Owners of small gardens want the lawn kept short without doing it themselves. They need a robotic lawn mower that roams inside a buried boundary wire, mulches the clippings and returns to its dock. It works unattended in rain and sun, near children and pets, and is cleaned with a hose. One adult carries it through a garden passage and sets the cutting height by hand.

We make garden power tools. We have our own moulding, press, paint and assembly lines and a toolroom, with regular suppliers of castings, forgings, machined and sheet parts, extrusions, rubber, springs, motors, battery packs and electronics. The dock and wire are already in our range, so the mower must suit them.

| Need | Target or limit |
|---|---|
| Volume | 30,000 a year |
| Factory cost | at most €140 |
| Lawn | 500 m², in a 14-hour day |
| Supply | 20 V; 40 W average; 1.1 h a charge |
| Size | within 620 x 400 x 270 mm |
| Mass | at most 9 kg |
| Cutting width | at least 160 mm |
| Cutting height | 25 to 50 mm or wider, steps of at most 6 mm |
| Slope | 20 degrees |
| Water | IPX5 |
| Safety | EN 50636-2-107; blades still within 2 s of a stop; a lift at either end stops them |
| Obstacles | a bump from any side is sensed |
| Abuse | 200 N on the stop control, 3 N m on the height control, 6 N m at a blocked wheel |
| Dock | two sprung, round-nosed contacts facing each other, 72 mm apart at rest and 80 mm pressed back, 100 mm above ground; 21 V, 1.1 A |

---

I start with energy, because it sets the pace. Five 18650 cells in series give 18 V nominal and 2.5 Ah, so 45 Wh; at 40 W that is 1.1 h. With a 180 mm cut at 0.35 m/s the mower sweeps 0.063 m²/s, or 250 m² a charge. The dock refills 2.5 Ah at 1.1 A in 2.3 h, plus a slower finish. From a full start, a 14-hour day holds four runs, with up to 3.2 h for each of the three charges between them: 1,000 m², twice the lawn. Random roaming overlaps, so some patches wait for the next day.

The hardest drive case is 9 kg on 20 degrees. Gravity takes 9 x 9.81 x sin 20° = 30 N, and I allow 10 N for rolling in grass.

**Three wheels and a disc within 9 kg**

Four driven wheels would grip best. Each gearmotor weighs 0.74 kg, though, and two more would take a mower of 8 kg to 9.5 kg, over the limit, and add to the cost. I drive two rear wheels and let one caster carry the nose.

The wheels are 204 mm over their studs. 40 N at 102 mm radius is 4.1 N m, or 2.0 N m a wheel. A 42 mm brushless motor with a 100:1 planetary gearbox gives 3 N m rated and 6 N m peak, so one wheel can even take the whole 4.1 N m while the mower turns. The two motors lie end to end on the axle. Their faces are 220 mm apart and each is 90 mm long, which leaves 40 mm between their backs for the leads. The mower comes out 350 mm wide over the wheels.

Half of 9 kg is 44 N, acting 50 mm outside the middle of the front output bearing. The two 6001 bearings are 9 mm apart, so the front one sees 44 x 59 / 9 = 290 N, small against its static rating of about 2.4 kN. At a blocked wheel, 6 N m passes through a 4 mm spring pin into a plastic hub: 380 N on each side, over 3.7 x 4 mm, is 26 MPa. Glass-filled PP breaks at some 70 MPa when new and cool; heat, creep and repeated blocking are to be tested.

The disc sits 162 mm ahead of the axle. The caster's wheel sweeps to within about 10 mm of the blade guard, which fixes how far forward the caster stands.

**Cutting, and changing the height through a sealed floor**

A fixed bar blade hits a stone or a foot with the whole rotor behind it. I use three swinging blades of 35 x 18 x 0.6 mm. Each weighs 2.6 g and pulls about 16 N on its pivot at 2,800 rpm. The tips run on a 90 mm radius at 26 m/s. I allow 25 W for cutting, an estimate to be tested; that is 0.085 N m against the motor's rated 0.15 N m. A belt would let the motor stand beside the disc and save height, but 270 mm leaves room for direct drive, which needs no pulleys or extra bearings.

For the height I could raise the whole chassis on its wheels or only the cutting head. The chassis means lifting some 70 N and moving both drives. The head weighs about 8 N, and the spring that returns it adds up to 14 N. A hand-turned cam does the lifting. The cam rises 40 mm in 288 degrees, a slope of 11.6 degrees at its 38.6 mm mean radius. With friction of 0.2, weight and spring take 22 N x 38.6 mm x tan 22.9° = 0.36 N m at the dial; bellows, O-ring and detent add to that. Friction alone does not quite hold that slope, so a sprung ball clicks into nine dimples, 5 mm of height apart.

Below its highest setting, the head can ride up off the cam over a bump. Its carrier cannot turn: three lugs run in slots and four lands run in the guide's foot. Slot and lug have only 0.2 mm of play, so the carrier is glass-filled PBT, which does not swell in the damp as nylon would. The cam and its drum are acetal, which slides well. A rubber bellows closes the floor round the moving head.

**Keeping water out and feeling a bump**

A nose bumper with switches would miss side and rear contacts and put moving parts through the wet wall. Instead, the whole ASA cover floats on four spring posts, 5 mm each way, and two magnets in it pass over Hall sensors inside the dry chassis. The mower carries 9 x 0.356² / 2 = 0.57 J into a wall. Stopped within 5 mm, that is a mean 114 N, so a fence on the lid ends the travel and spares the posts.

The wheels span 350 mm and the cover's flanks 348 mm, so flanks alone would leave a bare wheel to take a bump unsensed. A bow moulded on the cover therefore passes outside each wheel and back to the tail, 60 to 118 mm above ground. It clears the wheel by 7 mm at the side and 11 mm behind, more than the 5 mm of straight travel. By my estimate 10 N moves the cover 2.5 mm on its posts. The same push bends the 4 mm thick bow by 4.2 mm, if I take it as a 240 mm beam hinged at both ends. Together that is 6.7 mm. The bow's middle lies 55 mm behind the middle of the posts, so the cover also turns a little: that adds 0.2 mm and leaves the magnets only 1.6 mm of movement. Hardly anything remains of the 7 mm, so the bow must be made thicker and the sensors' threshold worked out. Near the bow's rear end a side push goes unsensed. The four posts stand 183 mm from their common centre, which lies 54 mm ahead of the axle. A push 154 mm behind that centre turns the cover about a point 183² / 154 = 217 mm ahead of it, and the magnets sit at 218 mm, so they hardly move. Nor does the fence beside them stop that turn before the bow meets the wheel. The two bows weigh 0.17 kg, which the 8 kg below include.

The chassis is a tub and lid. Twelve screws outside the seal line, about 100 mm apart, squeeze a 3.5 mm silicone cord to 2.8 mm. The wheel shafts have lip seals, and O-rings close the motor faces and the dial's shaft. A membrane vent evens out the pressure. The stop button also works by magnet, so it needs no hole in the lid. It rocks on two trunnions behind it and moves 4 mm at its front. Under 200 N it lands on its front edge and two pads; if one pad took everything, that would be 11 MPa. The dial's stops act directly between dial and lid: 3 N m at 29 mm radius is 103 N, about 10 MPa on the lug.

**Making 30,000**

At this volume moulds pay. The visible shells are ASA for sunlight. The tub, guide and drive wheels are PP-GF30, cheap and indifferent to water. Hatch, motor mounts, disc and caster fork are PA6-GF30 for strength. Moulding asks for draft, even walls, rounded inside corners and a slide wherever a feature lies across the pull. The blades are stamped from 420 stainless, hardened and ground. The blade screws, caster axle and rain pins are cold headed, and the caster bush is sintered bronze. The blade hub is turned, because the disc must run true on it. Motors, pack, shaft seals, O-rings, connectors and springs are bought.

**Leads, assembly and service**

The front signal cable runs along the left wall and the charging leads along the right, in slotted ribs. The blade motor's leads go half way round the motor, and that turn is their slack for 40 mm of travel.

The drives enter the tub from its sides. Bellows and guide, head, cam and drum follow from above, then the caster and the boards. The lid comes with display, keypad and stop button already fitted. Dial, wheels, guard, disc and battery follow, and the cover presses onto its posts last. An owner changes a blade with one screw and the battery with six. To open the lid, a mechanic pulls off the cover and takes off the dial, whose screw is under a peel-off cap.

**Check against the brief**

- Volume: moulded, stamped and headed parts suit it; line capacity to be tested.
- Cost: not costed; parts, moulds and assembly have to be priced against the €140 before release. The caster, direct blade drive and moulded housing serve it.
- Lawn: 1,000 m² swept a day by calculation; coverage to be tested.
- Supply: 20 V pack, 1.1 h at 40 W if charged full, with nothing spare for an ageing battery. A full pack needs the dock's whole 21 V, but the charging diode takes some tenths of a volt. A transistor with almost no drop must replace it; the circuit doesn't have that yet. The 40 W average is to be tested.
- Size: met, about 560 x 375 x 230 mm; a shifted cover adds 5 mm.
- Mass: met as modelled, 8 kg against 9 kg. The sprung drives needed under Lift and the thicker bows under Obstacles must fit in the 1 kg left; their mass has to be worked out.
- Cutting width: met, 180 mm. The tips stay 98 mm inside the cover's wheel bows, so an edge strip is left uncut.
- Cutting height: met, 20 to 60 mm in 5 mm steps. Play lets the head lean 0.3 mm over 33 mm at the lowest cut, about 1.6 mm across the blades.
- Slope: torque met; grip on wet grass to be tested. By my estimate the caster carries only a few newtons on a steep climb, so its lift spring is kept to 0.6 N.
- Water: to be tested.
- Safety standard and 2 s stop: to be tested; shorting the windings brakes the disc.
- Lift: missed at the tail. The caster drops 8 mm and reports a lifted nose. Nothing senses a lifted tail. Before release, both drives must be sprung so that they drop when the tail is lifted, each with a sensor that stops the blades. How they move in the tub's wall and stay sealed has to be worked out, and it will add mass and cost. The model below doesn't have this yet: it still has fixed drives without lift sensors.
- Obstacles: missed at the sides near the tail, where a push turns the cover about its magnets. Before release, a third magnet and Hall sensor must be added at the tail, with a fence against turning, and the bows made thicker; the model below doesn't have these changes yet. Sensing from all sides is then to be tested. The cover's bows reach round the wheels, at the side and behind, and clear them by 7 mm or more against 5 mm of straight travel. At 375 mm they fit the 400 mm limit but widen the uncut edge strip. Something wholly lower than 60 mm, or a bar that hangs higher than 118 mm, can still meet a wheel and go unsensed.
- Abuse: to be tested over the full load paths; the stresses worked out at the stop pads, dial stop and wheel hub are 10 to 26 MPa.
- Dock: met in position. The plates' outer faces are 76 mm apart, so each contact is pressed back by 2 mm, and they hang from 108 to 94 mm above ground. How the contacts ride over the plates' front edges is to be tested.

design.py (build123d, millimetres) builds the pieces and their assembly, and ends with product, the parts list, where each made piece names the folder of its shop programs. Its other words: bodies: what moves as one, the first standing still; joins: how the copies of a body hold; joints: a tree, each at 0 in the pose drawn; holds_by: the pair that keeps a setting, or hand, or load; lifted: off the floor for this move; stops: copies that meet at the end of a range; loops: pins that close a linkage; couples: gears, screws, belts and cables; followers: pushed along until they touch; rolls: how it runs on the floor; springs: their two ends; cables: drawn only; order: each copy with the way it comes from, and how far; show: about six seconds of the product at work; along: threaded on before the wire is fixed; flexes: a piece that bends as the hinge; yearly: how many are made in a year; spec: the ratings, loads, sizes and flows of such a product; drives: what moves each axis; unit: two parts of one bought reducer or screw. Part 1 of 4:

FILE: design.py
import math
from functools import cache
from itertools import accumulate

from build123d import *

# The origin is on the ground under the rear axle; the nose points to -x.

DRAFT, SHUT_OFF = 1.0, 3.5  # lean of moulded faces, and of edges where the mould's halves shut on each other
PILOT_4, PILOT_3 = 3.1, 2.3  # thread-forming screws 3.9 and 2.9
CLEAR_4, CLEAR_3 = 4.4, 3.3
BOSS_4, BOSS_3 = 8.6, 6.6

# ---- Floating cover
SKIN_WALL, DECK_WALL, BONNET_WALL, PANEL_GAP, EDGE_ROUND = 3.1, 2.8, 2.5, 0.4, 1.5
CREASE_BLEND, REBATE_BLEND, FRAME_BLEND, CUP_ROUND = 2.2, 1.2, 1.5, 0.6  # inside corners are rounded over so much of each wall
HEM_Z, SKIRT_LEAN, SHOULDER, NOSE_SHOULDER = 50, 1.5, 13, (23, 20)
# One station a row, nose to tail: bumper and fender edge, top of the bevel band, shoulder, foot of the top frame, crown of the flank.
STATIONS = [
    ((-388, 0, 66), (-383, 0, 75), (-375, 0, 131), (-301, 0, 170), 2),
    ((-384, 36, 66), (-379, 35, 75), (-372, 34, 131), (-300, 36, 171), 2),
    ((-377, 64, 66), (-372, 62, 75), (-366, 60, 133), (-297, 64, 172), 2),
    ((-371, 82, 66), (-366, 79, 75), (-360, 76, 135), (-291, 76, 175), 3),
    ((-352, 117, 67), (-347, 112, 76), (-341, 107, 138), (-277, 86, 182), 3),
    ((-319, 149, 68), (-315, 143, 79), (-311, 138, 143), (-255, 94, 190), 3),
    ((-275, 169, 70), (-273, 163, 82), (-272, 159, 149), (-228, 100, 195), 3),
    ((-222, 174, 73), (-221, 168, 83), (-222, 164, 156), (-197, 102, 200), 3),
    ((-181, 174, 77), (-184, 165, 86), (-185, 159, 164), (-171, 101, 203), 3),
    ((-158, 173, 92), (-161, 157, 97), (-161, 150, 173), (-150, 97, 207), 3),
    ((-138, 171, 128), (-141, 149, 126), (-141, 140, 186), (-132, 90, 210), 2),
    ((-116, 168, 171), (-121, 142, 169), (-118, 124, 199), (-111, 83, 213), 1),
    ((-80, 166, 203), (-85, 139, 198), (-81, 109, 208), (-78, 79, 216), 0.5),
    ((-25, 164, 221), (-26, 136, 216), (-26, 100, 217), (-28, 78, 220), 0),
    ((35, 164, 215), (32, 133, 218), (22, 97, 221), (10, 75, 223), 0),
    ((82, 161, 190), (74, 126, 206), (51, 88, 222), (32, 64, 225), 0),
    ((118, 142, 172), (104, 111, 193), (67, 71, 221), (41, 47, 226), 0.5),
    ((145, 101, 167), (125, 80, 188), (70, 46, 222), (44, 29, 227), 0.5),
    ((163, 52, 166), (135, 42, 187), (66, 22, 223), (45, 14, 227), 0.5),
    ((168, 0, 166), (138, 0, 187), (65, 0, 223), (45, 0, 227), 0.5),
]
# The bonnet's seam as (station, level): see skin_at.
SEAM = [
    (0, 1.86), (0.5, 1.86), (1, 1.85), (1.35, 1.8), (1.6, 1.68), (1.8, 1.48), (2, 1.24), (2.25, 1.04), (2.55, 0.97), (3, 0.95), (3.5, 0.94), (4, 0.93), (4.5, 0.93),
    (5, 0.93), (5.25, 0.94), (5.45, 0.94), (5.6, 0.92), (5.75, 0.84), (5.95, 0.71), (6.15, 0.58), (6.3, 0.52), (6.5, 0.51), (7, 0.53), (7.5, 0.54), (7.9, 0.55),
    (8.2, 0.58), (8.5, 0.66), (9, 0.82), (9.5, 0.9), *((station, 0.93) for station in range(10, 15)), (15, 1.05), (16, 1.22), (17, 1.3), (18, 1.3), (19, 1.3),
]
PATCHES = (0, 3, 5, 7, 9, 11, 14, 17, 19)  # stations where the skin's faces meet
# The top frame at the same stations: outer edge of its top, inner edge of its top, lower edge of its inner wall.
FRAME = [
    ((-296, 0), (-251, 0), (-227, 0, 191)),
    ((-295, 34), (-250, 26), (-227, 18, 191)),
    ((-291, 59), (-248, 47), (-225, 34, 191)),
    ((-285, 71), (-245, 58), (-223, 43, 191)),
    ((-272, 82), (-239, 66), (-219, 50, 191)),
    ((-252, 91), (-228, 72), (-212, 55, 191)),
    ((-227, 98), (-211, 75), (-200, 57, 192)),
    ((-197, 101), (-190, 76), (-184, 57, 194)),
    ((-171, 100), (-169, 75), (-167, 57, 195)),
    ((-150, 96), (-150, 73), (-150, 57, 196)),
    ((-132, 89), (-133, 70), (-133, 57, 197)),
    ((-111, 82), (-112, 67), (-112, 57, 198)),
    ((-78, 78), (-78, 65), (-78, 57, 200)),
    ((-28, 77), (-29, 65), (-30, 57, 202)),
    ((10, 74), (7, 63), (3, 55, 204)),
    ((31, 63), (25, 55), (19, 49, 205)),
    ((40, 46), (32, 41), (25, 37, 205)),
    ((43, 29), (34, 26), (27, 23, 205)),
    ((44, 14), (35, 13), (27, 11, 205)),
    ((44, 0), (35, 0), (27, 0, 205)),
]
FRAME_WALL, FRAME_PROUD, FRAME_RISE, DECK_CLEAR = 2.5, 1.5, 7.7, 3.5
FRAME_TOP = Plane(Location((-296, 0, 188), (0, -FRAME_RISE, 0)))
# Outlines are corners (u, v, radius).
ARCH = [(-460, HEM_Z, 0), (-95, HEM_Z, 1), (-113, 92, 110), (-108, 152, 95), (-66, 204, 100), (4, 219, 105), (56, 199, 120), (98, 164, 50), (141, 160, 4), (146, 89, 4), (240, 89, 0), (240, -10, 0), (-460, -10, 0)]
FENDER_ROOF, FENDER_IN = [(-120, 185, 0), (66, 185, 0), (66, 240, 0), (-120, 240, 0)], 154  # stays when the arches are cut
TAIL_LAND = [(101, 85, 0), (107, 156, 0), (240, 156, 0), (240, 85, 0)]  # seen from behind: it leaves the tail skirt's ends 1 thick
# A bow outside each wheel takes its bumps. Both ends are rooted half way into the skirt's wall, and it leans as the skirt does.
WHEEL_BOW = [(-138, 171.2, 0), (-107.8, 187.5, 20), (111.6, 187.5, 20), (156.9, 87.1, 1), (153.2, 85.5, 0), (109, 183.5, 16), (-106.8, 183.5, 16), (-130.7, 170.6, 0)]
BOW_Z, BOW_HIGH, BOW_WAY = 60, 58, (-0.012, -0.026, 1)
PORT = [(82, 40, 8), (97, 48, 14), (118, 38, 8)]
VENTS = [
    [(-281, 137, 1), (-251, 141, 1), (-242, 123, 1), (-261, 121, 8)],
    [(-245, 142, 1), (-220, 145, 1), (-216, 125, 1), (-236, 123, 1)],
    [(-214, 146, 1), (-171, 150, 2), (-187, 128, 8), (-210, 125, 1)],
]
VENT_PLACES, VENT_BEVEL = [(station, 0.85) for station in (6.25, 6.85, 7.65)], 25
# A crease runs from each front corner of the frame down to the nose: its stations from the inside out, and its height at each level.
CREASE, CREASE_HEIGHTS = (1.8, 2.1, 3.2), [(1.7, -0.4), (1.95, 0.5), (2.2, 0.9), (2.5, 1), (2.75, 1), (2.95, 1)]
GRILLE = [(5, 68, 26), (40, 85, 70), (86, 95, 2), (86, 80, 2), (42, 68, 24)]
GRILLE_PITCH, GRILLE_RIB, GRILLE_HIGH = 4.6, 2.8, 0.5
BADGE, BADGE_THICK = [(13, 42, 1), (29, 40, 1)], 1.5
LENS_END, LENS_FROM, LENS_TO, LENS_THICK = 2.5, 0.2, 0.68, 2
RAIN_X, RAIN_SLOT, RAIN_RIM = 86, (11, 80), (22, 108)
BONNET_SCREWS = [(3.4, 2.4), (7.6, 2.45), (12.6, 1.9), (16, 1.9)]  # station, level
FRAME_SCREWS = [(1.9, 3.55), (7.4, 3.45), (13.1, 3.42)]
CUP_DEEP, CUP_FLOOR, BOSS_ROOT, SPRUE_PAD = 8, 2.5, 1.2, (41.5, 0, 224.3)
MAGNET_X, MAGNET_Y, MAGNET_Z, MAGNET_D, MAGNET_H = -272, 13, 154, 15, 4
SHIFT, FENCE_THICK = 5, 4  # travel of the cover each way

# ---- Chassis
TUB_WALL, TUB_FRONT, TUB_REAR, TUB_HALF = 3.8, -306, 122, 100
TUB_PLAN = [(TUB_FRONT, TUB_HALF, 36), (TUB_REAR, TUB_HALF, 26)]
RIM_Z, FLOOR_Z, SUMP_Z, SUMP_X = 137, 91, 56, -57
TONGUE_H, SEAL_CORD, SEAL_GAP = 3, 3.5, 2.8
SEAL_NIBS, SEAL_NIB_D, SEAL_NIB_L = 24, 1.8, 4.9  # cross nibs wedge the cord in the lid's groove
LID_WALL, LID_Z, DECK_Z, EAR_THICK = 3.2, 152, 184, 5
CONSOLE = [(-236, 64, 30), (40, 64, 16)]
LID_SCREW_OFF = 8
LID_SCREWS = [
    *((x, side * (TUB_HALF + LID_SCREW_OFF), side * 90) for x in (-245, -150, -58, 56) for side in (-1, 1)),
    *((x, side * 52, way) for x, way in ((TUB_FRONT - LID_SCREW_OFF, 180), (TUB_REAR + LID_SCREW_OFF, 0)) for side in (-1, 1)),
]
GRIP = [(TUB_REAR - 14, 40, 10), (TUB_REAR + 26, 40, 10)]
BAY, BAY_Z = [(26, 64, 4), (98, 64, 4)], 83
BATTERY, BATTERY_ROUND = (70, 96, 23), 3  # five 18650 cells side by side, with their protection board
BATTERY_AT = ((BAY[0][0] + BAY[1][0]) / 2, -15.2)  # it lies to the left, which leaves 30 for fingers at its plug
BATTERY_PAD, PAD_THICK = [(-25, 40, 5), (25, 40, 5)], 9
HATCH_SCREWS = [*((x, side * 75) for x in (38, 88) for side in (-1, 1)), (BAY[0][0] - 10, 0), (BAY[1][0] + 10, 0)]
HATCH_THICK, GASKET_THICK, GASKET_SQUEEZE, GASKET_WIDE = 3, 3, 1, 5
BAY_LEAD, USB_AT, PANEL_D, BAY_SOCKET_L, BAY_SOCKET_BACK, PANEL_NUT = (72, 49.5), (40, 49.5), 11, 8, 7, (14, 2.5)
BAY_SOCKET_Z = BAY_Z + TUB_WALL - BAY_SOCKET_L
USB_MOUTH, PLUG_MOUTH = (8.4, 2.6, 7, 1.2), (8, 5, 7, 1)  # USB Type-C; keyed 3-pole
GROMMETS, GROMMET_HOLE = [(-282, side * 56) for side in (-1, 1)], 8
FORK_XS, FORK_Y, FORK_Z, SIGNAL_LEAD, CHARGE_LEAD = (-140, -195), 82, 114, 3.4, 2.2  # slotted wall ribs hold the leads
VENT_AT, VENT_L = (70, -50), 8
RAIN_TOWER, RAIN_Z, RAIN_PINS = [(RAIN_X - 9, 22, 6), (RAIN_X + 9, 22, 6)], 201, (-4.5, 4.5)
RAIN_PIN_D, RAIN_PIN_L, RAIN_CONTACT_L, RAIN_CONTACT_GRIP = 3, 30, 22, 8

# ---- Cover posts
POSTS = [(x, side * 116) for x in (-195, 88) for side in (-1, 1)]
POST_SPRING_D, POST_WIRE, POST_SPRING_L, POST_FLANGE = 16, 2, 22, 3
POST_BALL_D, POST_BALL_Z, SOCKET_D, SOCKET_Z = 12, 173, 16.6, 168
POST_BARB, POST_FOOT_R, POST_SEAT = 0.35, 9, RIM_Z + POST_FLANGE + POST_SPRING_L - POST_BALL_Z

# ---- Drive wheels
AXLE_Z, WHEEL_Y = 102, 156
TREAD_R, RIM_IN, RIM_OUT, RIM_WALL, TREAD_MID = 93, -18, 16, 3.4, -1
STUDS, STUD_ROOT, STUD_TIP = 24, 5, 3
WEB_TOP, WEB_THICK, DISH_R = 10.5, 3.8, 73
FACE_R, FACE_TOP, FACE_WALL, SPOKE_ANGLE = 85, 19, 2.4, 52
FACE_LIP = 1.4  # the face's rim seats on this lip alone, and stands 0.6 clear over the stub of the wheel's sprue
SPOKE_TOP, SPOKE_FOOT = [(23, 7.3), (72, 2)], [(25, 12), (72, 7)]
WINDOW_ANGLE, WINDOW_END = 18, 64
WINDOW = [(36, 22, 3), (WINDOW_END, 7, 2), (WINDOW_END, -7, 2), (33, 4.5, 2), (29, 11.5, 2)]
HOOK_WIDE, HOOK_THICK, HOOK_BARB = 8, 1.8, 0.8
SHAFT_D, HUB_D, HUB_END, ROLL_PIN_D, ROLL_PIN_Z = 12, 20, -33, 4, -26  # ISO 8752 pin
GEARBOX_Y, GEARBOX_D, GEARBOX_L, WHEEL_MOTOR_L, GEARBOX_PCD, GEAR_RATIO = 110, 42, 50, 40, 35, 100
MOUNT_THICK, MOUNT_PITCH, MOUNT_HALF, MOUNT_SPIGOT = 4, 50, 31, 46.8
LIP_SEAL_D, LIP_SEAL_W = 22, 6
HOUSING_RING_Z, HOUSING_SEAT, FACE_CORD, FACE_GROOVE, GEARBOX_RING, MOTOR_RING = -9, 45.1, 1.5, 1.15, 17, 37  # O-rings

# ---- Cutting head; heights of what rises with it count from the blades, those of chimney, guide, cam and drum from the ground
DISC_X, CUT_Z, CUT_TRAVEL, CUT_R = -162, 40, 40, 90
BLADE_L, BLADE_W, BLADE_T, BLADE_BEVEL, BLADE_LAND, PIVOT_R = 35, 18, 0.6, 20, 0.1, 68
BLADE_TIP = round(math.sqrt(CUT_R**2 - (BLADE_W / 2) ** 2) - PIVOT_R, 1)
PIVOT_D, PIVOT_L, PIVOT_HEAD, PIVOT_RECESS, PIVOT_THREAD = 5.5, 1.2, (9, 2.6), 1.8, 7
PIVOT_BLANK, PIVOT_NECK, PIVOT_RUNOUT = 3.55, 3.1, 1.1  # the M4 thread is rolled, and ends in a relief under the shoulder
DISC_R, DISC_WALL, DISC_RIM_Z, DISC_HUB_Z = 78, 3, 0.9, 11
HUB_PILOT, HUB_FLANGE, HUB_FLANGE_H, HUB_NECK, HUB_TOP, HUB_PCD, SET_SCREW_Z = 14, 40, 6, 18, 29, 28, 24.5
DISC_CROWN, DISC_GATE = 27, (HUB_FLANGE / 2 + 3, 0)  # the disc's flat crown reaches past the hub, and its sprue stands there
SPINDLE_END, SPINDLE_COLLAR, SPINDLE_TAP, HUB_WASHER = DISC_HUB_Z + 1, (11, 2.2), 9, (4.3, 12, 1.6)
SPINDLE_D, SPINDLE_FLAT, MOTOR_D, MOTOR_L, MOTOR_PCD, MOTOR_PILOT = 8, 3.5, 42, 60, 30, 22
GUARD_R, GUARD_RIM, GUARD_TOP, GUARD_WALL, GUARD_PCD, GUARD_COLLAR = 100, -3, 28, 3, 54, 7.6
GUARD_GATE, GUARD_FLAT, GUARD_FALL = (42, 42), 44, 7
BELLOWS_LIP, BELLOWS_SQUEEZE, BELLOWS_WALL, BELLOWS_IN, BELLOWS_OUT, FOLDS, FOLD_R = 2, 0.3, 1, 38, 51, 3, 0.5
LIP_WEB, BEAD_WIDE, BEAD_HIGH, BEAD_BLEND = 1.2, 1.2, 2.2, 0.5  # the lower lip is a thin web that seals with narrow beads
CARRIER_Z = GUARD_TOP + BELLOWS_LIP - BELLOWS_SQUEEZE
CARRIER_R, CARRIER_WALL, CARRIER_FLOOR, LUG_Z, LUG_D, LUGS = 32.5, 2.6, 4, 103, 6, (0, 90, 270)
LAND_R, LAND_WIDE, LAND_PLAY, LUG_PLAY = 32.6, 5, 0.4, 0.2  # lands and slots are parallel, and greased
MOTOR_Z = CARRIER_Z + CARRIER_FLOOR
CHIMNEY_R, CHIMNEY_Z = 56, 108
GUIDE_Z = CHIMNEY_Z + BELLOWS_LIP - BELLOWS_SQUEEZE
GUIDE_BORE, GUIDE_R, GUIDE_FOOT, GUIDE_TOP, GUIDE_FLANGE, GUIDE_PCD, GUIDE_SCREWS = LAND_R + LAND_PLAY / 2, 36.4, 93, 171, 3.6, 134, 6
GUIDE_ROOT = 1.5
SEAL_RIDGE = (1.6, 0.2)  # wide, high: it bites into the bellows' lip
CAM_Z, CAM_FLANGE, CAM_IN, CAM_OUT, CAM_R, DIAL_SWEEP, CLICKS = 119, 2.4, 36.6, 40.6, 55, 288, 9
DRUM_R, DRUM_WALL, DRUM_Z, DRUM_FOOT, DRUM_EAR, DRUM_PLAY, DIAL_SHAFT, DIAL_HEX = 47, 2.6, 176, 131, 2.5, 0.3, 14, 10
CAM_TOP = DRUM_Z + 3.5
RAMP_END = DIAL_SWEEP / 2 + 9  # the ramp runs so far each way; the cam's post and the gate for the lug fill the rest of the turn
GATE_ANGLE = 14
POST_ANGLE, GATE_AT = 360 - 2 * RAMP_END - GATE_ANGLE, -RAMP_END - GATE_ANGLE / 2
DRUM_SCREWS = [GATE_AT + 120 * k for k in range(3)]
DRUM_PCD = 101
HEAD_SPRING_D, HEAD_WIRE, CABLE_SLOT, CABLE_AT = 26, 1.2, 8, 30

# ---- Controls
DIAL_R, DIAL_TOP, DIAL_RIBS, DIAL_WALL, DIAL_CAP_R, DIAL_CAP_THICK = 35, 207, 40, 2.6, 24, 1.5
DIAL_Z, DIAL_SEAT_Z = DECK_Z + 0.6, 199
DIAL_STOP, DIAL_STOP_HIGH, DIAL_LUG = (27, 30.5), 3.5, 4
DIAL_SEAM = (DIAL_R + 15, 1, 0.4, 40)  # radius, width, depth, and the angle where it ends at the keypad
DETENT_R, DETENT_BALL, DETENT_DEEP, DETENT_TOP = 20, 6, 1.2, 203
KEYPAD, KEYPAD_THICK = [(-115, 45, 5), (-55, 45, 5)], 0.2
DISPLAY_X, DISPLAY, WINDOW_THICK = -97, (19, 50, 7), 1.5
KEYS = [(-70, y) for y in (-30, -10, 10, 30)]
KEY_HOLE, KEY_HIGH, KEY_GAP = 16, 9.5, 0.3
STOP_X, STOP_Z, STOP_TRAVEL, STOP_TOP, STOP_WALL = -15, 188, 4, 230, 2.4
STOP_BASE, STOP_CROWN = [(-28, 37, 5), (30, 37, 7)], [(-22, 24, 4), (26, 24, 6)]
STOP_LIP, STOP_LIP_Z = [(-24.5, 22.5, 2.5), (-21, 22.5, 0)], 226.5
STOP_FLANGE, COLLAR_OUT, STOP_PAD_X = 2.5, 5.6, 20
STOP_POST_D, STOP_POST_TOP, STOP_SEAT_Z, STOP_SPRING_D, STOP_MAGNET_X, COLLAR_SCREW_Y = 17, 190, 206, 20, -17.5, 49
STOP_PIVOT, STOP_TONGUE, TRUNNION_D, TRUNNION_L, TRUNNION_PLAY = 44, 26, 4.6, 6, 0.25  # the button rocks on two trunnions behind it
STOP_SWING = round(math.degrees(math.asin(STOP_TRAVEL / (STOP_PIVOT - STOP_BASE[0][0] + STOP_FLANGE))), 2)
COLLAR_PLAN = [STOP_BASE[0], (STOP_PIVOT + 2, *STOP_BASE[1][1:])]

# ---- Caster and charging nose
CASTER_X, CASTER_TRAIL, CASTER_R, CASTER_WIDE, CASTER_DROP = -326, 18, 35, 26, 8
AXLE_D, FORK_IN, FORK_LEG, FORK_BOSS_Z, FORK_TOP = 6, 14, 4, 71, 83
STEM_D, STEM_TOP, BUSH_D, BUSH_Z, BUSH_TOP, WELL_R, BUSH_FLANGE = 10, 127, 16, 87, 109, 14, 2
AXLE_GRIP, STEM_END, STEM_PLAY, CASTER_PAD = 2 * (FORK_IN + FORK_LEG) + 0.6, 8.6, 0.06, 2
BUSH_PRESS = 0.08
AXLE_GROOVE, AXLE_GROOVE_W = 5, 0.75  # for a DIN 6799 5 clip
CLIP_Z, LIFT_MAGNET_H, STEM_GROOVE, STEM_GROOVE_W = BUSH_TOP + CASTER_DROP, 5, 8, 1.05  # for DIN 6799 8 clips
STEM_GROOVES = (CLIP_Z, CLIP_Z + STEM_GROOVE_W + LIFT_MAGNET_H + 0.2)
NOSE_SCREW_Y, NOSE_Z, NOSE_HIGH, NOSE_TIP, PRONG_IN, PRONG_OUT = 30, 108, 16, -364, 23, 37
PLATE_X, PLATE_WIDE, PLATE_THICK, PLATE_DROP = -353, 16, 0.8, 14
PLATE_REACH, PLATE_TAIL = (PRONG_OUT - PRONG_IN) / 2 + 0.1, 6
TERMINAL_THICK, WAVE_WASHER = 0.7, 0.5

# ---- Boards
BOARD_THICK, BOARD_Z = 1.6, 128
DISPLAY_BOARD_Z = DECK_Z - KEY_GAP - KEY_HIGH - BOARD_THICK
MAIN_BOARD, MAIN_HOLES = [(-50, 86, 4), (85, 86, 4)], [(x, side * 79) for x in (-42, 77) for side in (-1, 1)]
FRONT_BOARD, FRONT_HOLES = [(-301, 68, 3), (-257, 68, 3)], [(-268, side * 40) for side in (-1, 1)]
DISPLAY_BOARD, DISPLAY_HOLES = [(-110, 43, 3), (8, 43, 3)], [(x, side * 38) for x in (-84, -56) for side in (-1, 1)] + [(-4, side * 38) for side in (-1, 1)]
# Side-entry headers: ways, pitch, depth, height. Each stands at (x, y) of its pin row's middle, and faces a way.
XH4, XH5, XH7, XH8, XH9 = ((ways, 2.5, 11.5, 6.1) for ways in (4, 5, 7, 8, 9))
VH2, VH3 = ((ways, 3.96, 13.4, 8.5) for ways in (2, 3))
MAIN_SOCKETS = {
    "left wheel": (XH8, -41, -56, 180), "front": (XH7, -41, -27, 180), "blade Halls": (XH5, -41, -7.5, 180), "blade": (VH3, -39, 9.5, 180), "charge": (VH2, -39, 28, 180), "right wheel": (XH8, -41, 56, 180),
    "service": (XH4, 76, 26, 0), "display": (XH9, 76, -14, 0), "battery": (VH3, 74, 56, 0),
}
FRONT_SOCKET, DISPLAY_SOCKET, RAIN_SOCKET = (XH7, -266, -57, 0), (XH9, -1, -14, 0), (XH4, -1, 16, 0)

UP = (Align.CENTER, Align.CENTER, Align.MIN)


# ---------------------------------------------------------------- sketches and plain solids


def lean(height, angle=DRAFT):
    return abs(height) * math.tan(math.radians(angle))


def polar(r, angle):
    return r * math.cos(math.radians(angle)), r * math.sin(math.radians(angle))


def bolt_circle(pcd, count, start=0):
    return [polar(pcd / 2, start + k * 360 / count) for k in range(count)]


def outline(corners, plane=Plane.XY, grow=0.0):
    """A face with rounded corners (u, v, radius), grown all round."""
    clockwise = sum(p[0] * q[1] - p[1] * q[0] for p, q in zip(corners, [*corners[1:], corners[0]])) < 0
    corners = corners[::-1] if clockwise else corners
    points, ends = [Vector(c[0], c[1]) for c in corners], []
    for k, p in enumerate(points):
        a, b = (points[k - 1] - p).normalized(), (points[(k + 1) % len(points)] - p).normalized()
        half, convex = math.radians(a.get_angle(b)) / 2, math.copysign(1, b.cross(a).Z)
        inward, r = (a + b).normalized(), corners[k][2] and max(corners[k][2] + convex * grow, 0.3)
        p -= inward * (convex * grow / math.sin(half))
        ends.append((p + a * (r / math.tan(half)), p + inward * (r / math.sin(half) - r), p + b * (r / math.tan(half)), r))
    edges = []
    for k, end in enumerate(ends):
        edges += [Edge.make_line(ends[k - 1][2], end[0])] + ([Edge.make_three_point_arc(*end[:3])] if end[3] else [])
    face = Face(Wire(edges))
    return plane * (face if face.normal_at().Z > 0 else -face)


def both_sides(corners):
    return [*corners, *((u, -v, r) for u, v, r in reversed(corners))]


def plan(half, z=0.0, grow=0.0):
    """A level outline, from its right half."""
    return outline(both_sides(half), Plane.XY.offset(z), grow)


def section(*points):
    """A half section (r, z) or (r, z, corner radius), to revolve about z."""
    return outline([(*p, 0)[:3] for p in points], Plane.XZ)


def prism(face, length, way):
    return Solid.extrude(face, Vector(way).normalized() * length)


def across(corners, grow=0.0, half=260):
    """A side view drawn right through."""
    return prism(outline(corners, Plane.XZ.offset(half), grow), 2 * half, (0, 1, 0))


def between(a, b):
    return Solid.make_loft([a.outer_wire(), b.outer_wire()], ruled=True)


def drafted(half, z0, z1, grow=0.0, angle=DRAFT):
    """A plan that narrows by the draft from z0 to z1."""
    solid = Solid.extrude_taper(plan(half, z0, grow), (0, 0, abs(z1 - z0)), angle)
    return solid if z1 > z0 else solid.rotate(Axis((0, 0, z0), (1, 0, 0)), 180)


def peg(d, z0, z1, at=(0, 0), angle=DRAFT):
    """A round boss or core pin that narrows by the draft from z0 to z1."""
    base = Plane(origin=(*at, z0), x_dir=(1, 0, 0), z_dir=(0, 0, z1 - z0))
    return Solid.make_cone(d / 2, d / 2 - lean(z1 - z0, angle), abs(z1 - z0), base) if angle else Solid.make_cylinder(d / 2, abs(z1 - z0), base)


def rib(x0, x1, thick, z0, z1, angle=0.6):
    return drafted([(x0, thick / 2, 0), (x1, thick / 2, 0)], z0, z1, angle=angle)


def eased(solid, r, end=-1):
    """With the edges of its top (-1) or its bottom (0) rounded."""
    return solid.fillet(r, solid.faces().sort_by(Axis.Z)[end].edges())


def upright(edges):
    return edges.filter_by(lambda edge: edge.bounding_box().size.Z > edge.length / 2)


def level_face(part, z):
    return part.faces().filter_by(Plane.XY).filter_by_position(Axis.Z, z - 0.01, z + 0.01)[0]


def sector(points, start, sweep):
    """Part of a ring."""
    return Solid.revolve(section(*points), sweep, Axis.Z).rotate(Axis.Z, start)


# ---------------------------------------------------------------- the skin that cover, bonnet and frame are cut from


def round_trip(half):
    """The points of a line on the right half from nose to tail, continued back along the left."""
    return [Vector(p) for p in half] + [Vector(p[0], -p[1], p[2]) for p in map(tuple, half[-2:0:-1])]


@cache
def station_steps():
    lines = [round_trip([s[k] for s in STATIONS]) for k in (0, 2)]
    return [0, *accumulate(math.sqrt(sum((line[(k + 1) % len(line)] - line[k]).length for line in lines)) for k in range(len(lines[0])))]


def step_at(station):
    """Negative stations lie on the left."""
    k, steps = int(abs(station)), station_steps()
    return math.copysign(steps[k] + (abs(station) - k) * (steps[k + 1] - steps[k]), station) % steps[-1]


def closed_curve(points, steps):
    """A closed curve that crosses the nose squarely."""
    slope = Vector(0, points[1].Y / steps[1], 0)
    return Edge.make_spline(points + points[:1], tangents=[slope, slope], parameters=steps, scale=False).geom_adaptor()


def guide(half):
    """A fair line through one point a station, as a function of the station."""
    curve = closed_curve(round_trip(half), station_steps())
    return lambda station: Vector(curve.Value(step_at(station)))


def bezier(a, b, c, t):
    return a * (1 - t) ** 2 + b * (2 * t * (1 - t)) + c * t**2


@cache
def skin_guides():
    rows = []
    for (edge, band, shoulder, foot, crown), (_, rim, wall), reach in zip(STATIONS, FRAME, NOSE_SHOULDER + (SHOULDER,) * len(STATIONS)):
        band, shoulder, foot = Vector(band), Vector(shoulder), Vector(foot)
        crest = (shoulder + foot) / 2 + Vector(0, 0, 2 * crown)
        low, high = (shoulder + (p - shoulder) * min(r / (p - shoulder).length, 0.5) for p, r in ((band, SHOULDER), (crest, reach)))
        deck = Vector(*rim, foot.Z) + Vector(rim[0] - wall[0], rim[1] - wall[1]).normalized() * DECK_CLEAR
        rows.append((edge, band, low, shoulder, high, crest, foot, deck))
    return [guide(line) for line in zip(*rows)]


def skin_at(station, level):
    """A point of the skin. Level -1 is the fender edge, 0 the top of the band, 1 to 2 the shoulder, 3 the frame's foot, 4 the opening."""
    edge, band, low, shoulder, high, crest, foot, deck = (g(station) for g in skin_guides())
    runs = [(edge, (edge + band) / 2, band), (band, (band + low) / 2, low), (low, shoulder, high), (high, crest, foot), (foot, (foot + deck) / 2, deck)]
    k = min(math.floor(level), 3)
    return bezier(*runs[k + 1], level - k)


def skin_plane(station, level):
    """The plane that touches the skin there."""
    p = skin_at(station, level)
    return Plane(origin=p, z_dir=(skin_at(station, level + 0.01) - p).cross(skin_at(station + 0.01, level) - p))


@cache
def skin_plan():
    return {(u / 5, v / 5): tuple(skin_at(u / 5, v / 5))[:2] for u in range(20, 96) for v in range(-5, 15)}


def skin_plane_over(x, y):
    """The plane that touches the skin over a place in the plan."""
    near = min(skin_plan(), key=lambda at: math.dist(skin_plan()[at], (x, abs(y))))
    return skin_plane(math.copysign(near[0], y), near[1])


def up_to(solid, plane, depth):
    """A boss that ends inside the wall, a depth under the skin."""
    return solid.split(plane.offset(-depth), Keep.BOTTOM)


def skin_line(level):
    """A line round the body, at a level or at a function of the seam's level."""
    return round_trip([skin_at(u, level(v) if callable(level) else level) for u, v in SEAM])


def ring(points):
    """A closed line through such points, in lengths. All lines share their steps, so that the faces between them stay fair."""
    stations = [u for u, _ in SEAM] if len(points) > 2 * len(STATIONS) else list(range(len(STATIONS)))
    steps = [step_at(u) for u in stations]
    steps += [2 * steps[-1] - s for s in steps[-2::-1]]
    curve = closed_curve(points, steps)
    ends, closed = [k for k, u in enumerate(stations + stations[-2::-1]) if u in PATCHES], points + points[:1]
    slopes = {k: Vector(curve.DN(steps[k], 1)) for k in ends}
    return [Edge.make_spline(closed[a : b + 1], tangents=[slopes[a], slopes[b]], parameters=steps[a : b + 1], scale=False) for a, b in zip(ends, ends[1:])]


def along(line, k):
    return ((line[(k + 1) % len(line)] - line[k]).normalized() + (line[k] - line[k - 1]).normalized()).normalized()


def outward(line, k):
    return Vector(0, 0, 1).cross(along(line, k)).normalized()


def sunk(lines, depth):
    """Lines that lie a depth under the faces between the given ones, mitred at the creases."""
    out = []
    for i, line in enumerate(lines):
        ways = [[(lines[j + 1][k] - lines[j][k]).cross(along(line, k)).normalized() for j in (i - 1, i) if 0 <= j < len(lines) - 1] for k in range(len(line))]
        out.append([p - (w[0] + w[-1]) * (depth / (1 + w[0].dot(w[-1]))) for p, w in zip(line, ways)])
    return out


def drawn_back(line, toward, gap):
    """The line moved square to itself by a gap, toward a neighbouring line."""
    ways = [(q - p) - along(line, k) * (q - p).dot(along(line, k)) for k, (p, q) in enumerate(zip(line, toward))]
    return [p + w.normalized() * gap for p, w in zip(line, ways)]


def stripped(lines, breaks):
    return [lines[a : b + 1] for a, b in zip(breaks, breaks[1:])]


def blended(strips, reaches):
    """The same strips, with the crease ahead of some of them rounded over a reach of each side."""
    strips = [list(strip) for strip in strips]
    for k, reach in sorted(reaches.items(), reverse=True):
        crease, sides = strips[k][0], []
        for toward in (strips[k - 1][-2], strips[k][1]):
            sides.append([p + (q - p) * min(reach / (q - p).cross(along(crease, i)).length, 0.4) for i, (p, q) in enumerate(zip(crease, toward))])
        strips[k - 1][-1], strips[k][0] = sides
        strips.insert(k, [sides[0], [bezier(a, p, b, 0.5) for a, p, b in zip(sides[0], crease, sides[1])], sides[1]])
    return strips


def lofted(strips):
    """Ruled faces between two lines, crowned ones through three."""
    faces = []
    for rings in ([ring(line) for line in strip] for strip in strips):
        faces += map(Face.make_surface_from_curves, *rings) if len(rings) == 2 else Shell.make_loft([Wire(edges) for edges in rings]).faces()
    return faces


def wall_between(outer, inner):
    """The solid between an outer and an inner run of strips."""
    rims = [[outer[0][0], inner[0][0]], [outer[-1][-1], inner[-1][-1]]]
    return Solid(Shell(lofted(outer + inner + rims)))


@cache
def skin_lines():
    """Hem, fender edge, band; three lines up to the seam; five on to the frame's foot; the opening."""
    edge, hem_z = skin_line(-1), HEM_Z - 10
    hem = [Vector(p.X, p.Y, hem_z) + outward(edge, k) * lean(p.Z - hem_z, SKIRT_LEAN) for k, p in enumerate(edge)]
    below = [skin_line(lambda v: v - share * max(v - 0.92, 0.25)) for share in (1, 0.5, 0)]
    shoulder = [skin_line(lambda v: 2 - share * min(1, 1.93 - v)) for share in (1, 0.5)]
    return [hem, edge, skin_line(0), *below, *shoulder, *(skin_line(level) for level in (2, 2.55, 3, 4))]


@cache
def cover_strips():
    """Outside and inside of the cover. Behind the seam it steps down by a wall and runs on as a deck under the bonnet."""
    top, mid, low = skin_lines(), sunk(skin_lines(), SKIN_WALL), sunk(skin_lines(), SKIN_WALL + DECK_WALL)
    edge = [drawn_back(top[1], top[k], EDGE_ROUND) for k in (0, 2)]
    deep, shallow = (drawn_back(run[5], run[4], DECK_WALL + 0.4) for run in (low, mid))
    ramp = [[b if (b - p).length > 7 else (a + p) / 2 for a, b, p in zip(mid[3], mid[4], shallow)], [p + (q - p) * 0.5 for p, q in zip(deep, shallow)]]
    outer, inner = stripped([top[0], *edge, *top[2:6], *mid[5:]], [0, 1, 2, 3, 4, *range(6, 14)]), stripped([*mid[:4], *ramp, *low[5:]], range(13))
    return blended(outer, {3: CREASE_BLEND, 6: REBATE_BLEND}), blended(inner, {1: CREASE_BLEND, 2: CREASE_BLEND + SKIN_WALL / 2})


@cache
def bonnet_strips():
    top, low = skin_lines()[5:11], sunk(skin_lines(), BONNET_WALL)[5:11]
    gaps = ((top, PANEL_GAP, PANEL_GAP), (low, 1.3 * PANEL_GAP, 4.5 * PANEL_GAP))
    return [stripped([drawn_back(run[0], run[1], seam), *run[1:-1], drawn_back(run[-1], run[-2], frame)], [0, 1, 3, 5]) for run, seam, frame in gaps]


def frame_height(x, foot):
    return FRAME_TOP.origin.Z + (x - FRAME_TOP.origin.X) * math.tan(math.radians(FRAME_RISE)) if x < -160 else foot + FRAME_PROUD


def frame_edge(k):
    """The outer (0) or inner (1) edge of the frame's top."""
    return [(*f[k], frame_height(f[k][0], s[3][2])) for s, f in zip(STATIONS, FRAME)]


@cache
def frame_strips():
    foot = round_trip([s[3] for s in STATIONS])
    lines = [foot, round_trip(frame_edge(0)), round_trip(frame_edge(1)), round_trip([f[2] for f in FRAME])]
    sole, inside = [p - Vector(0, 0, SKIN_WALL - 2 * PANEL_GAP) for p in foot], sunk(lines, FRAME_WALL)
    inner_sole, inner_edge = ([p - outward(foot, k) * off - Vector(0, 0, drop) for k, p in enumerate(line)] for line, off, drop in ((sole, FRAME_WALL - PANEL_GAP, 0), (lines[1], FRAME_WALL, FRAME_WALL)))
    return stripped([sole, *lines], range(5)), blended(stripped([inner_sole, inner_edge, *inside[2:]], range(4)), {1: FRAME_BLEND, 2: FRAME_BLEND})


# ---------------------------------------------------------------- floating cover


@cache
def panel_screws(places):
    """For each screw, left and right: the skin's plane over it, its place in the plan, and the height where its boss stands in its cup."""
    planes = [skin_plane(side * station, level) for station, level in places for side in (-1, 1)]
    return [(p, (p.origin.X, p.origin.Y), round(p.origin.Z - CUP_DEEP - 8 * math.hypot(p.z_dir.X, p.z_dir.Y) - 1)) for p in planes]


def cover_screws():
    return panel_screws(tuple(BONNET_SCREWS + FRAME_SCREWS))


def magnet_holder(grow=0.0):
    r = MAGNET_D / 2 + 2.5
    return [(MAGNET_X - r - grow, MAGNET_Y + r + grow, r + grow - 0.5), (MAGNET_X + r + grow, MAGNET_Y + r + grow, r + grow - 0.5)]


def rain_plane():
    touch = skin_plane_over(RAIN_X, 0)
    return Plane(origin=(RAIN_X, 0, touch.origin.Z - (RAIN_X - touch.origin.X) * touch.z_dir.X / touch.z_dir.Z), x_dir=(touch.z_dir.Z, 0, -touch.z_dir.X), z_dir=(touch.z_dir.X, 0, touch.z_dir.Z))


def slot(size):
    return both_sides([(way * size[0] / 2, size[1] / 2, size[0] * 0.45) for way in (-1, 1)])


@cache
def cover_bosses():
    """First what takes a bump and is rounded at its root: the tubes for the post sockets and the screw cups that stand free in the nose.
    Then the other cups, the holder of the two magnets and the sprue's pad, and the rim of the rain slot."""
    free, others = [], []
    for plane, at, z in cover_screws():
        cups = free if at[0] < DISC_X and min(math.dist(at, post) for post in POSTS) > SOCKET_D + BOSS_3 else others
        cups.append(up_to(peg(BOSS_3 + 7.2, z + 24, z - CUP_FLOOR, at), plane, 1.6 * SKIN_WALL))
    tubes = []
    for at in POSTS:
        tube = peg(SOCKET_D + 6, SOCKET_Z + 50, SOCKET_Z, at, 0.6) - peg(SOCKET_D, SOCKET_Z, SOCKET_Z + 50, at, 0.5)
        for dx, dy in bolt_circle(SOCKET_D, 4):
            tube = up_to(tube, skin_plane_over(at[0] + dx, at[1] + dy), SKIN_WALL * (1.5 if at[0] < 0 else 0.5))
        tubes.append(tube)
    deck_z = STATIONS[0][3][2] - 1.5 * SKIN_WALL
    holder = drafted(magnet_holder(lean(deck_z - MAGNET_Z)), deck_z, MAGNET_Z)
    for y in (-MAGNET_Y, MAGNET_Y):
        holder -= [peg(MAGNET_D + 0.1, MAGNET_Z, MAGNET_Z + MAGNET_H, (MAGNET_X, y), 0), peg(MAGNET_D - 1.6, MAGNET_Z, deck_z, (MAGNET_X, y))]
    holder -= drafted([(MAGNET_X - 7.5, 3.2, 1), (MAGNET_X + 7.5, 3.2, 1)], MAGNET_Z, deck_z)
    rim = between(outline(slot(RAIN_RIM), rain_plane().offset(-2), 1.5), outline(slot(RAIN_RIM), rain_plane().offset(2), -1))
    return tubes + free, [*others, holder, rim, peg(6, SPRUE_PAD[2] - 1.5, SPRUE_PAD[2], SPRUE_PAD[:2])]


@cache
def cover_holes():
    """What is formed from above: the cups' insides with their screw holes, and the rain slot."""
    cups = [eased(peg(BOSS_3 + 2.2, z + 24, z, at), CUP_ROUND, 0) + peg(CLEAR_3, z + 1, z - CUP_FLOOR - 1, at, 0) for _, at, z in cover_screws()]
    rain_z = rain_plane().origin.Z
    return [*cups, between(*(outline(slot(RAIN_SLOT), Plane(origin=(RAIN_X, 0, rain_z + up)), up / 4) for up in (-8, 10)))]


def nose_port(reach=420):
    mouth, throat = (Plane(origin=(x, 0, 0), x_dir=(0, 0, 1), z_dir=(-1, 0, 0)) for x in (-reach, -360))
    return between(outline(both_sides(PORT), mouth, lean(reach - 377, 3)), outline(both_sides(PORT), throat, -lean(17, 3)))


def hem_and_arches():
    land = prism(outline(TAIL_LAND, Plane.YZ.offset(TUB_REAR)), 100, (1, 0, 0))
    return across(ARCH) + [land, land.mirror(Plane.XZ)] - across(FENDER_ROOF, half=FENDER_IN)


def wheel_bows():
    bow = prism(outline(WHEEL_BOW, Plane.XY.offset(BOW_Z)), BOW_HIGH, BOW_WAY)
    return [bow, bow.mirror(Plane.XZ)]


def make_cover():
    rounded, plain = cover_bosses()
    with BuildPart() as cover:
        add(wall_between(*cover_strips()))
        add([hem_and_arches(), nose_port()], mode=Mode.SUBTRACT, clean=False)
        add(rounded, clean=False)
        fillet(cover.edges(Select.NEW), BOSS_ROOT)
        add(plain + wheel_bows(), clean=False)
        add(cover_holes(), mode=Mode.SUBTRACT, clean=False)
    return cover.part


def screw_boss(at, z, plane, depth):
    """A boss that hangs from a panel into its cup."""
    return up_to(peg(BOSS_3 + lean(60), z + 30, z, at), plane, depth) - peg(PILOT_3, z, z - plane.to_local_coords(Vector(*at, z)).Z / plane.z_dir.Z - 2 * depth - 0.5, at, 0.5)


@cache
def bonnet_bosses():
    return [screw_boss(at, z, plane, BONNET_WALL / 2) for plane, at, z in panel_screws(tuple(BONNET_SCREWS))]


def bonnet_vents(side):
    """Each vent is bevelled square to the skin, and runs straight out from there."""
    vents = []
    for corners, place in zip(VENTS, VENT_PLACES):
        plane = skin_plane(*place)
        spots = [plane.to_local_coords(plane.intersect(Axis((x, 0, z), (0, 1, 0)))) for x, z, _ in corners]
        shape = [(p.X, p.Y, corner[2]) for p, corner in zip(spots, corners)]
        throat, mouth = (outline(shape, plane.offset(up), 0.3 + math.copysign(lean(up, VENT_BEVEL), up)) for up in (-6, 1))
        vents.append(between(throat, mouth) + prism(mouth, 20, (0, 1, 0)))
    return vents if side > 0 else [vent.mirror(Plane.XZ) for vent in vents]


@cache
def bonnet_creases():
    cuts = [[skin_plane(station, level).offset(up).origin for station, up in zip(CREASE, (-1, high, -1))] for level, high in CREASE_HEIGHTS]
    crease = Solid.make_loft([Wire.make_polygon(points) for points in cuts])
    return [crease, crease.mirror(Plane.XZ)]


def make_bonnet():
    with BuildPart() as bonnet:
        add(wall_between(*bonnet_strips()))
        add(bonnet_vents(-1) + bonnet_vents(1), mode=Mode.SUBTRACT, clean=False)
        add(bonnet_creases() + bonnet_bosses(), clean=False)
    return bonnet.part


def lens_strip(front, back, grow=0.0):
    """A strip along the frame's front face, between two distances ahead of it."""
    foot, edge, cuts = guide([s[3] for s in STATIONS]), guide(frame_edge(0)), []
    for k in range(-8, 9):
        a, b = (line(k / 8 * (LENS_END + grow / 15)) for line in (foot, edge))
        low, high = (a + (b - a) * share + (b - a).normalized() * more for share, more in ((LENS_FROM, -grow), (LENS_TO, grow)))
        cuts.append(Wire.make_polygon([p - Vector(ahead, 0, 0) for p, ahead in ((low, front), (high, front), (high, back), (low, back))]))
    return Solid.make_loft(cuts)


@cache
def frame_bosses():
    """Screw bosses underneath; on top the ribbed field and the pad of the badge."""
    bosses = []
    for plane, at, z in panel_screws(tuple(FRAME_SCREWS)):
        top = FRAME_TOP if at[0] < -120 else plane.offset(FRAME_PROUD)
        bosses.append(screw_boss(at, z, top, FRAME_WALL / 2))
    with BuildSketch() as field:
        with GridLocations(0, GRILLE_PITCH, 1, 41):
            Rectangle(200, GRILLE_RIB)
        add(plan(GRILLE), mode=Mode.INTERSECT)
        add(plan(BADGE, grow=0.5))
    return bosses + [prism(FRAME_TOP.offset(-GRILLE_HIGH) * face, 2 * GRILLE_HIGH, FRAME_TOP.z_dir) for face in field.sketch.faces()]


def make_top_frame():
    with BuildPart() as frame:
        add(wall_between(*frame_strips()))
        add(frame_bosses(), clean=False)
    return frame.part


def make_lens():
    with BuildPart() as lens:
        add(lens_strip(LENS_THICK, 0.03))
    return lens.part


def make_badge():
    with BuildPart() as badge:
        extrude(plan(BADGE), BADGE_THICK)
    return badge.part


def barbed_peg(seat, way, length):
    """From a spring's seat to the peg's tip. The spring's narrower end coil snaps behind the barb."""
    r, coil = POST_SPRING_D / 2 - POST_WIRE - 0.05, POST_WIRE + 0.15
    return [(u, seat + way * v) for u, v in ((r - POST_BARB, 0), (r - POST_BARB, coil), (r, coil), (r, coil + 0.6), (r - POST_BARB - 0.3, length))]


def post_foot_core():
    return peg(8.2, POST_FLANGE + 5.5, POST_FLANGE) + peg(CLEAR_4, POST_FLANGE, 0)


def make_post_foot():
    with BuildPart() as foot:
        revolve(section((0, 0), (POST_FOOT_R, 0), (POST_FOOT_R, POST_FLANGE), *barbed_peg(POST_FLANGE, 1, 5.5), (0, POST_FLANGE + 5.5)))
        add(post_foot_core(), mode=Mode.SUBTRACT)
    return foot.part


def post_core():
    return peg(6, POST_SEAT - 5, 3, angle=1.5)


def make_post_head():  # built about its ball
    r, seat = POST_SPRING_D / 2, POST_SEAT
    with BuildPart() as head:
        Sphere(POST_BALL_D / 2)
        revolve(section((0, seat - 5), *barbed_peg(seat, -1, 5)[::-1], (r, seat), (r, seat + 2), (4.4, seat + 2.5, 1), (4.4, 0), (0, 0)))
        add(post_core(), mode=Mode.SUBTRACT)
    return head.part


def make_post_socket():  # built about its ball
    low, r = SOCKET_Z - POST_BALL_Z, SOCKET_D / 2 + 0.2
    barbs = [corner for z in (-2, 2) for corner in ((r, z), (r + 0.3, z + 0.3), (r, z + 2.5))]
    with BuildPart() as socket:
        revolve(section((7, low - 2), (r + 2.5, low - 2), (r + 2.5, low), (r, low), *barbs, (r, 6), (r - 1, 7), (3.5, 7), (3.5, 0), (5.4, 0), (5.4, -3.5)))
        Sphere(POST_BALL_D / 2, mode=Mode.SUBTRACT)
    return socket.part


# ---------------------------------------------------------------- chassis


def tub_body(inset=0.0):
    """The tub's outside, or the room inside it. The floor steps up over the cutting head."""
    top = RIM_Z + (TONGUE_H if inset else 0)
    step = across([(-400, FLOOR_Z, 0), (SUMP_X - 1, FLOOR_Z, 5), (SUMP_X, SUMP_Z, 9), (SUMP_X + 200, SUMP_Z, 0), (SUMP_X + 200, 0, 0), (-400, 0, 0)], inset)
    body = drafted(TUB_PLAN, top, SUMP_Z - 5, -inset) - step
    return body.solid().fillet(5 - inset, [body.faces().sort_by(Axis.Z)[0].edges().sort_by(Axis.X)[-1]])


def hanging_boss(off):
    """A screw boss outside the tub's wall, on a web."""
    boss = (peg(BOSS_4, RIM_Z, RIM_Z - 17) + rib(-off - 1.5, 0, 2.8, RIM_Z, RIM_Z - 17)).solid()
    return boss.fillet(TUB_WALL / 4, upright(boss.edges()).filter_by_position(Axis.X, -BOSS_4 / 2, 0)) - peg(PILOT_4, RIM_Z, RIM_Z - 14, angle=0.5)


def wheel_plane(side, y=GEARBOX_Y):
    """On the axle, with z pointing out toward that side's wheel."""
    return Plane(origin=(0, side * y, AXLE_Z), x_dir=(-side, 0, 0), z_dir=(0, side, 0))


def mount_holes():
    return [(a * MOUNT_PITCH / 2, b * MOUNT_PITCH / 2) for a in (-1, 1) for b in (-1, 1)]


def collar_bore():
    """Pilot for the mount, then the seat of the O-ring that seals on the gearbox's housing."""
    pilot, seat, clear, ring = MOUNT_SPIGOT / 2 + 0.1, HOUSING_SEAT / 2, GEARBOX_D / 2 + 0.3, HOUSING_RING_Z
    return Solid.revolve(section((0, 0), (pilot + 0.6, 0), (pilot + 0.06, -0.6), (pilot, ring + 2), (seat, ring + 1.2), (seat, ring - 1.4), (clear + 0.07, ring - 1.4), (clear, -18), (0, -18)), 360, Axis.Z)


def face_groove(bore, z):
    """It takes an O-ring under a motor's face, from z upward."""
    return peg(bore + 2 * FACE_CORD + 0.8, z, z + FACE_GROOVE, angle=0) - peg(bore - 0.4, z, z + FACE_GROOVE, angle=0)

def make_tub():
    floor, sump, stand, root = FLOOR_Z + TUB_WALL - 1, SUMP_Z + TUB_WALL - 1, GEARBOX_Y - TUB_HALF + 2, TUB_WALL / 4
    towers = [(at, sump) for at in MAIN_HOLES] + [(at, floor) for at in FRONT_HOLES]
    caster, well, columns = (CASTER_X, 0), BUSH_TOP - BUSH_FLANGE, [(CASTER_X, side * NOSE_SCREW_Y) for side in (-1, 1)]
    with BuildPart() as tub:
        add(tub_body())
        # lid and post bosses
        with Locations([Location((x, y, 0), way) for x, y, way in LID_SCREWS]):
            add(hanging_boss(LID_SCREW_OFF))
        fillet(upright(tub.edges(Select.NEW)), root)
        with Locations([Location((x, y, 0), math.copysign(90, y)) for x, y in POSTS]):
            add(hanging_boss(abs(POSTS[0][1]) - TUB_HALF))
        fillet(upright(tub.edges(Select.NEW)), root)
        # carrying grip
        add(drafted(GRIP, RIM_Z, RIM_Z - 24) - eased(drafted(GRIP, RIM_Z - 24, RIM_Z - TUB_WALL, -TUB_WALL), TUB_WALL / 2))
        fillet(tub.edges(Select.NEW), TUB_WALL / 2)
        # caster tower on its shelf, with the columns for cap and charging nose
        add(drafted([(CASTER_X - 8, NOSE_SCREW_Y + 7, 6), (TUB_FRONT + 2, NOSE_SCREW_Y + 7, 0)], RIM_Z, RIM_Z - TUB_WALL))
        add([Pos(0, side * y) * rib(CASTER_X + 2, TUB_FRONT + 2.5, 3, RIM_Z, z) for y, z in ((7, FLOOR_Z + 6), (NOSE_SCREW_Y, NOSE_Z)) for side in (-1, 1)])
        fillet(tub.edges(Select.NEW), root)
        add([peg(2 * (WELL_R + 3.4), RIM_Z, well - TUB_WALL, caster), peg(BUSH_D + 2 * TUB_WALL + 0.6, well, BUSH_Z, caster)])
        add([peg(BOSS_4 + 0.4, RIM_Z, NOSE_Z, at) for at in columns])
        add(drafted(TUB_PLAN, RIM_Z, RIM_Z + TONGUE_H))
        add([peg(2 * WELL_R, RIM_Z, well, caster), peg(BUSH_D - BUSH_PRESS, well, BUSH_Z, caster, 0), peg(BUSH_D + 0.8, well, well - 1, caster, 24)], mode=Mode.SUBTRACT)
        add([peg(PILOT_4, z0, z1, at, 0.5) for at in columns for z0, z1 in ((RIM_Z, RIM_Z - 12), (NOSE_Z, NOSE_Z + 12))], mode=Mode.SUBTRACT)
        # gearmotor collars
        with Locations([wheel_plane(side) for side in (-1, 1)]):
            add(peg(MOUNT_SPIGOT + 7, -stand, 0))
            fillet(tub.edges(Select.NEW), TUB_WALL / 2)
            add([peg(BOSS_4 + 0.4, -stand, 0, at) for at in mount_holes()])
            add([peg(PILOT_4, 0, -11, at, 0.5) for at in mount_holes()], mode=Mode.SUBTRACT)
            add(collar_bore(), mode=Mode.SUBTRACT)
        add(tub_body(TUB_WALL), mode=Mode.SUBTRACT)
        # chimney for the cutting head, and the bosses of its guide
        with Locations((DISC_X, 0)):
            add(peg(2 * (CHIMNEY_R + TUB_WALL), floor, CHIMNEY_Z))
            fillet(tub.edges(Select.NEW), TUB_WALL / 2)
            add(peg(2 * CHIMNEY_R, FLOOR_Z, CHIMNEY_Z), mode=Mode.SUBTRACT)
            fillet(tub.edges(Select.LAST).filter_by(GeomType.CIRCLE).sort_by(Axis.Z)[0], 1.5 * TUB_WALL)
            add([peg(BOSS_4 + 0.4, floor, GUIDE_Z, at) for at in bolt_circle(GUIDE_PCD, GUIDE_SCREWS)])
            fillet(tub.edges(Select.NEW), 0.8 * root)
            add([peg(PILOT_4, GUIDE_Z, GUIDE_Z - 13, at, 0.5) for at in bolt_circle(GUIDE_PCD, GUIDE_SCREWS)], mode=Mode.SUBTRACT)
        with Locations([(0, side * 72) for side in (-1, 1)]):
            add(rib(-275, SUMP_X - 4, 2.4, floor, floor + 9))
        fillet(tub.edges(Select.NEW), root)
        for side, lead in ((-1, SIGNAL_LEAD), (1, CHARGE_LEAD)):
            with Locations([Pos(x, side * FORK_Y) * Rot(Z=side * 90) for x in FORK_XS]):
                add(rib(-6, TUB_HALF - FORK_Y - 2, 2.6, floor, FORK_Z + 9) - Rot(Z=90) * rib(-3, 3, lead + 0.2, FORK_Z + 9, FORK_Z))
            fillet(tub.edges(Select.NEW), root)
        # battery bay, open to the underside
        add(eased(drafted(BAY, sump, BAY_Z + TUB_WALL, TUB_WALL), 1.5 * TUB_WALL))
        fillet(tub.edges(Select.NEW), 0.4 * TUB_WALL)
        add([peg(BOSS_4, sump, SUMP_Z + 15, at) for at in HATCH_SCREWS])
        add([eased(drafted(BAY, SUMP_Z, BAY_Z), TUB_WALL / 2), *(peg(PILOT_4, SUMP_Z, SUMP_Z + 12.5, at, 0.5) for at in HATCH_SCREWS)], mode=Mode.SUBTRACT)
        with Locations((0, BATTERY_AT[1] + BATTERY[1] / 2 + 1.5)):
            add(rib(BAY[0][0] - 1, BAY[0][0] + 36, 2.4, BAY_Z + 1, BAY_Z - 12))
        add([peg(PANEL_D + 0.3, BAY_Z, BAY_Z + TUB_WALL, at, 0) for at in (BAY_LEAD, USB_AT)], mode=Mode.SUBTRACT)
        # board towers, cored from below
        for at, z in towers:
            add(peg(BOSS_3 + 2 * lean(BOARD_Z - z, 2), z, BOARD_Z, at, 2))
            fillet(tub.edges(Select.NEW), root)
            add([peg(PILOT_3, BOARD_Z, BOARD_Z - 9.5, at, 0.5), peg(2.4 + 2 * lean(BOARD_Z - z - 10, 2), z - TUB_WALL + 1, BOARD_Z - 12, at, 2)], mode=Mode.SUBTRACT)
        add([peg(GROMMET_HOLE, FLOOR_Z, FLOOR_Z + TUB_WALL, at, 0) for at in GROMMETS], mode=Mode.SUBTRACT)
    return tub.part


def click_angles():
    return [-DIAL_SWEEP / 2 + k * DIAL_SWEEP / (CLICKS - 1) for k in range(CLICKS)]


def trunnion_saddle():
    r, top = (TRUNNION_D + TRUNNION_PLAY) / 2, STOP_Z + TRUNNION_D / 2
    block = drafted([(-r - 2, TRUNNION_L / 2, 0), (r + 2, TRUNNION_L / 2, 0)], DECK_Z - 1, top)
    return block - across([(-r - 0.1, top + 1, 0), (0.03 - r, STOP_Z - r, r - 0.05), (r - 0.03, STOP_Z - r, r - 0.05), (r + 0.1, top + 1, 0)], half=TRUNNION_L)
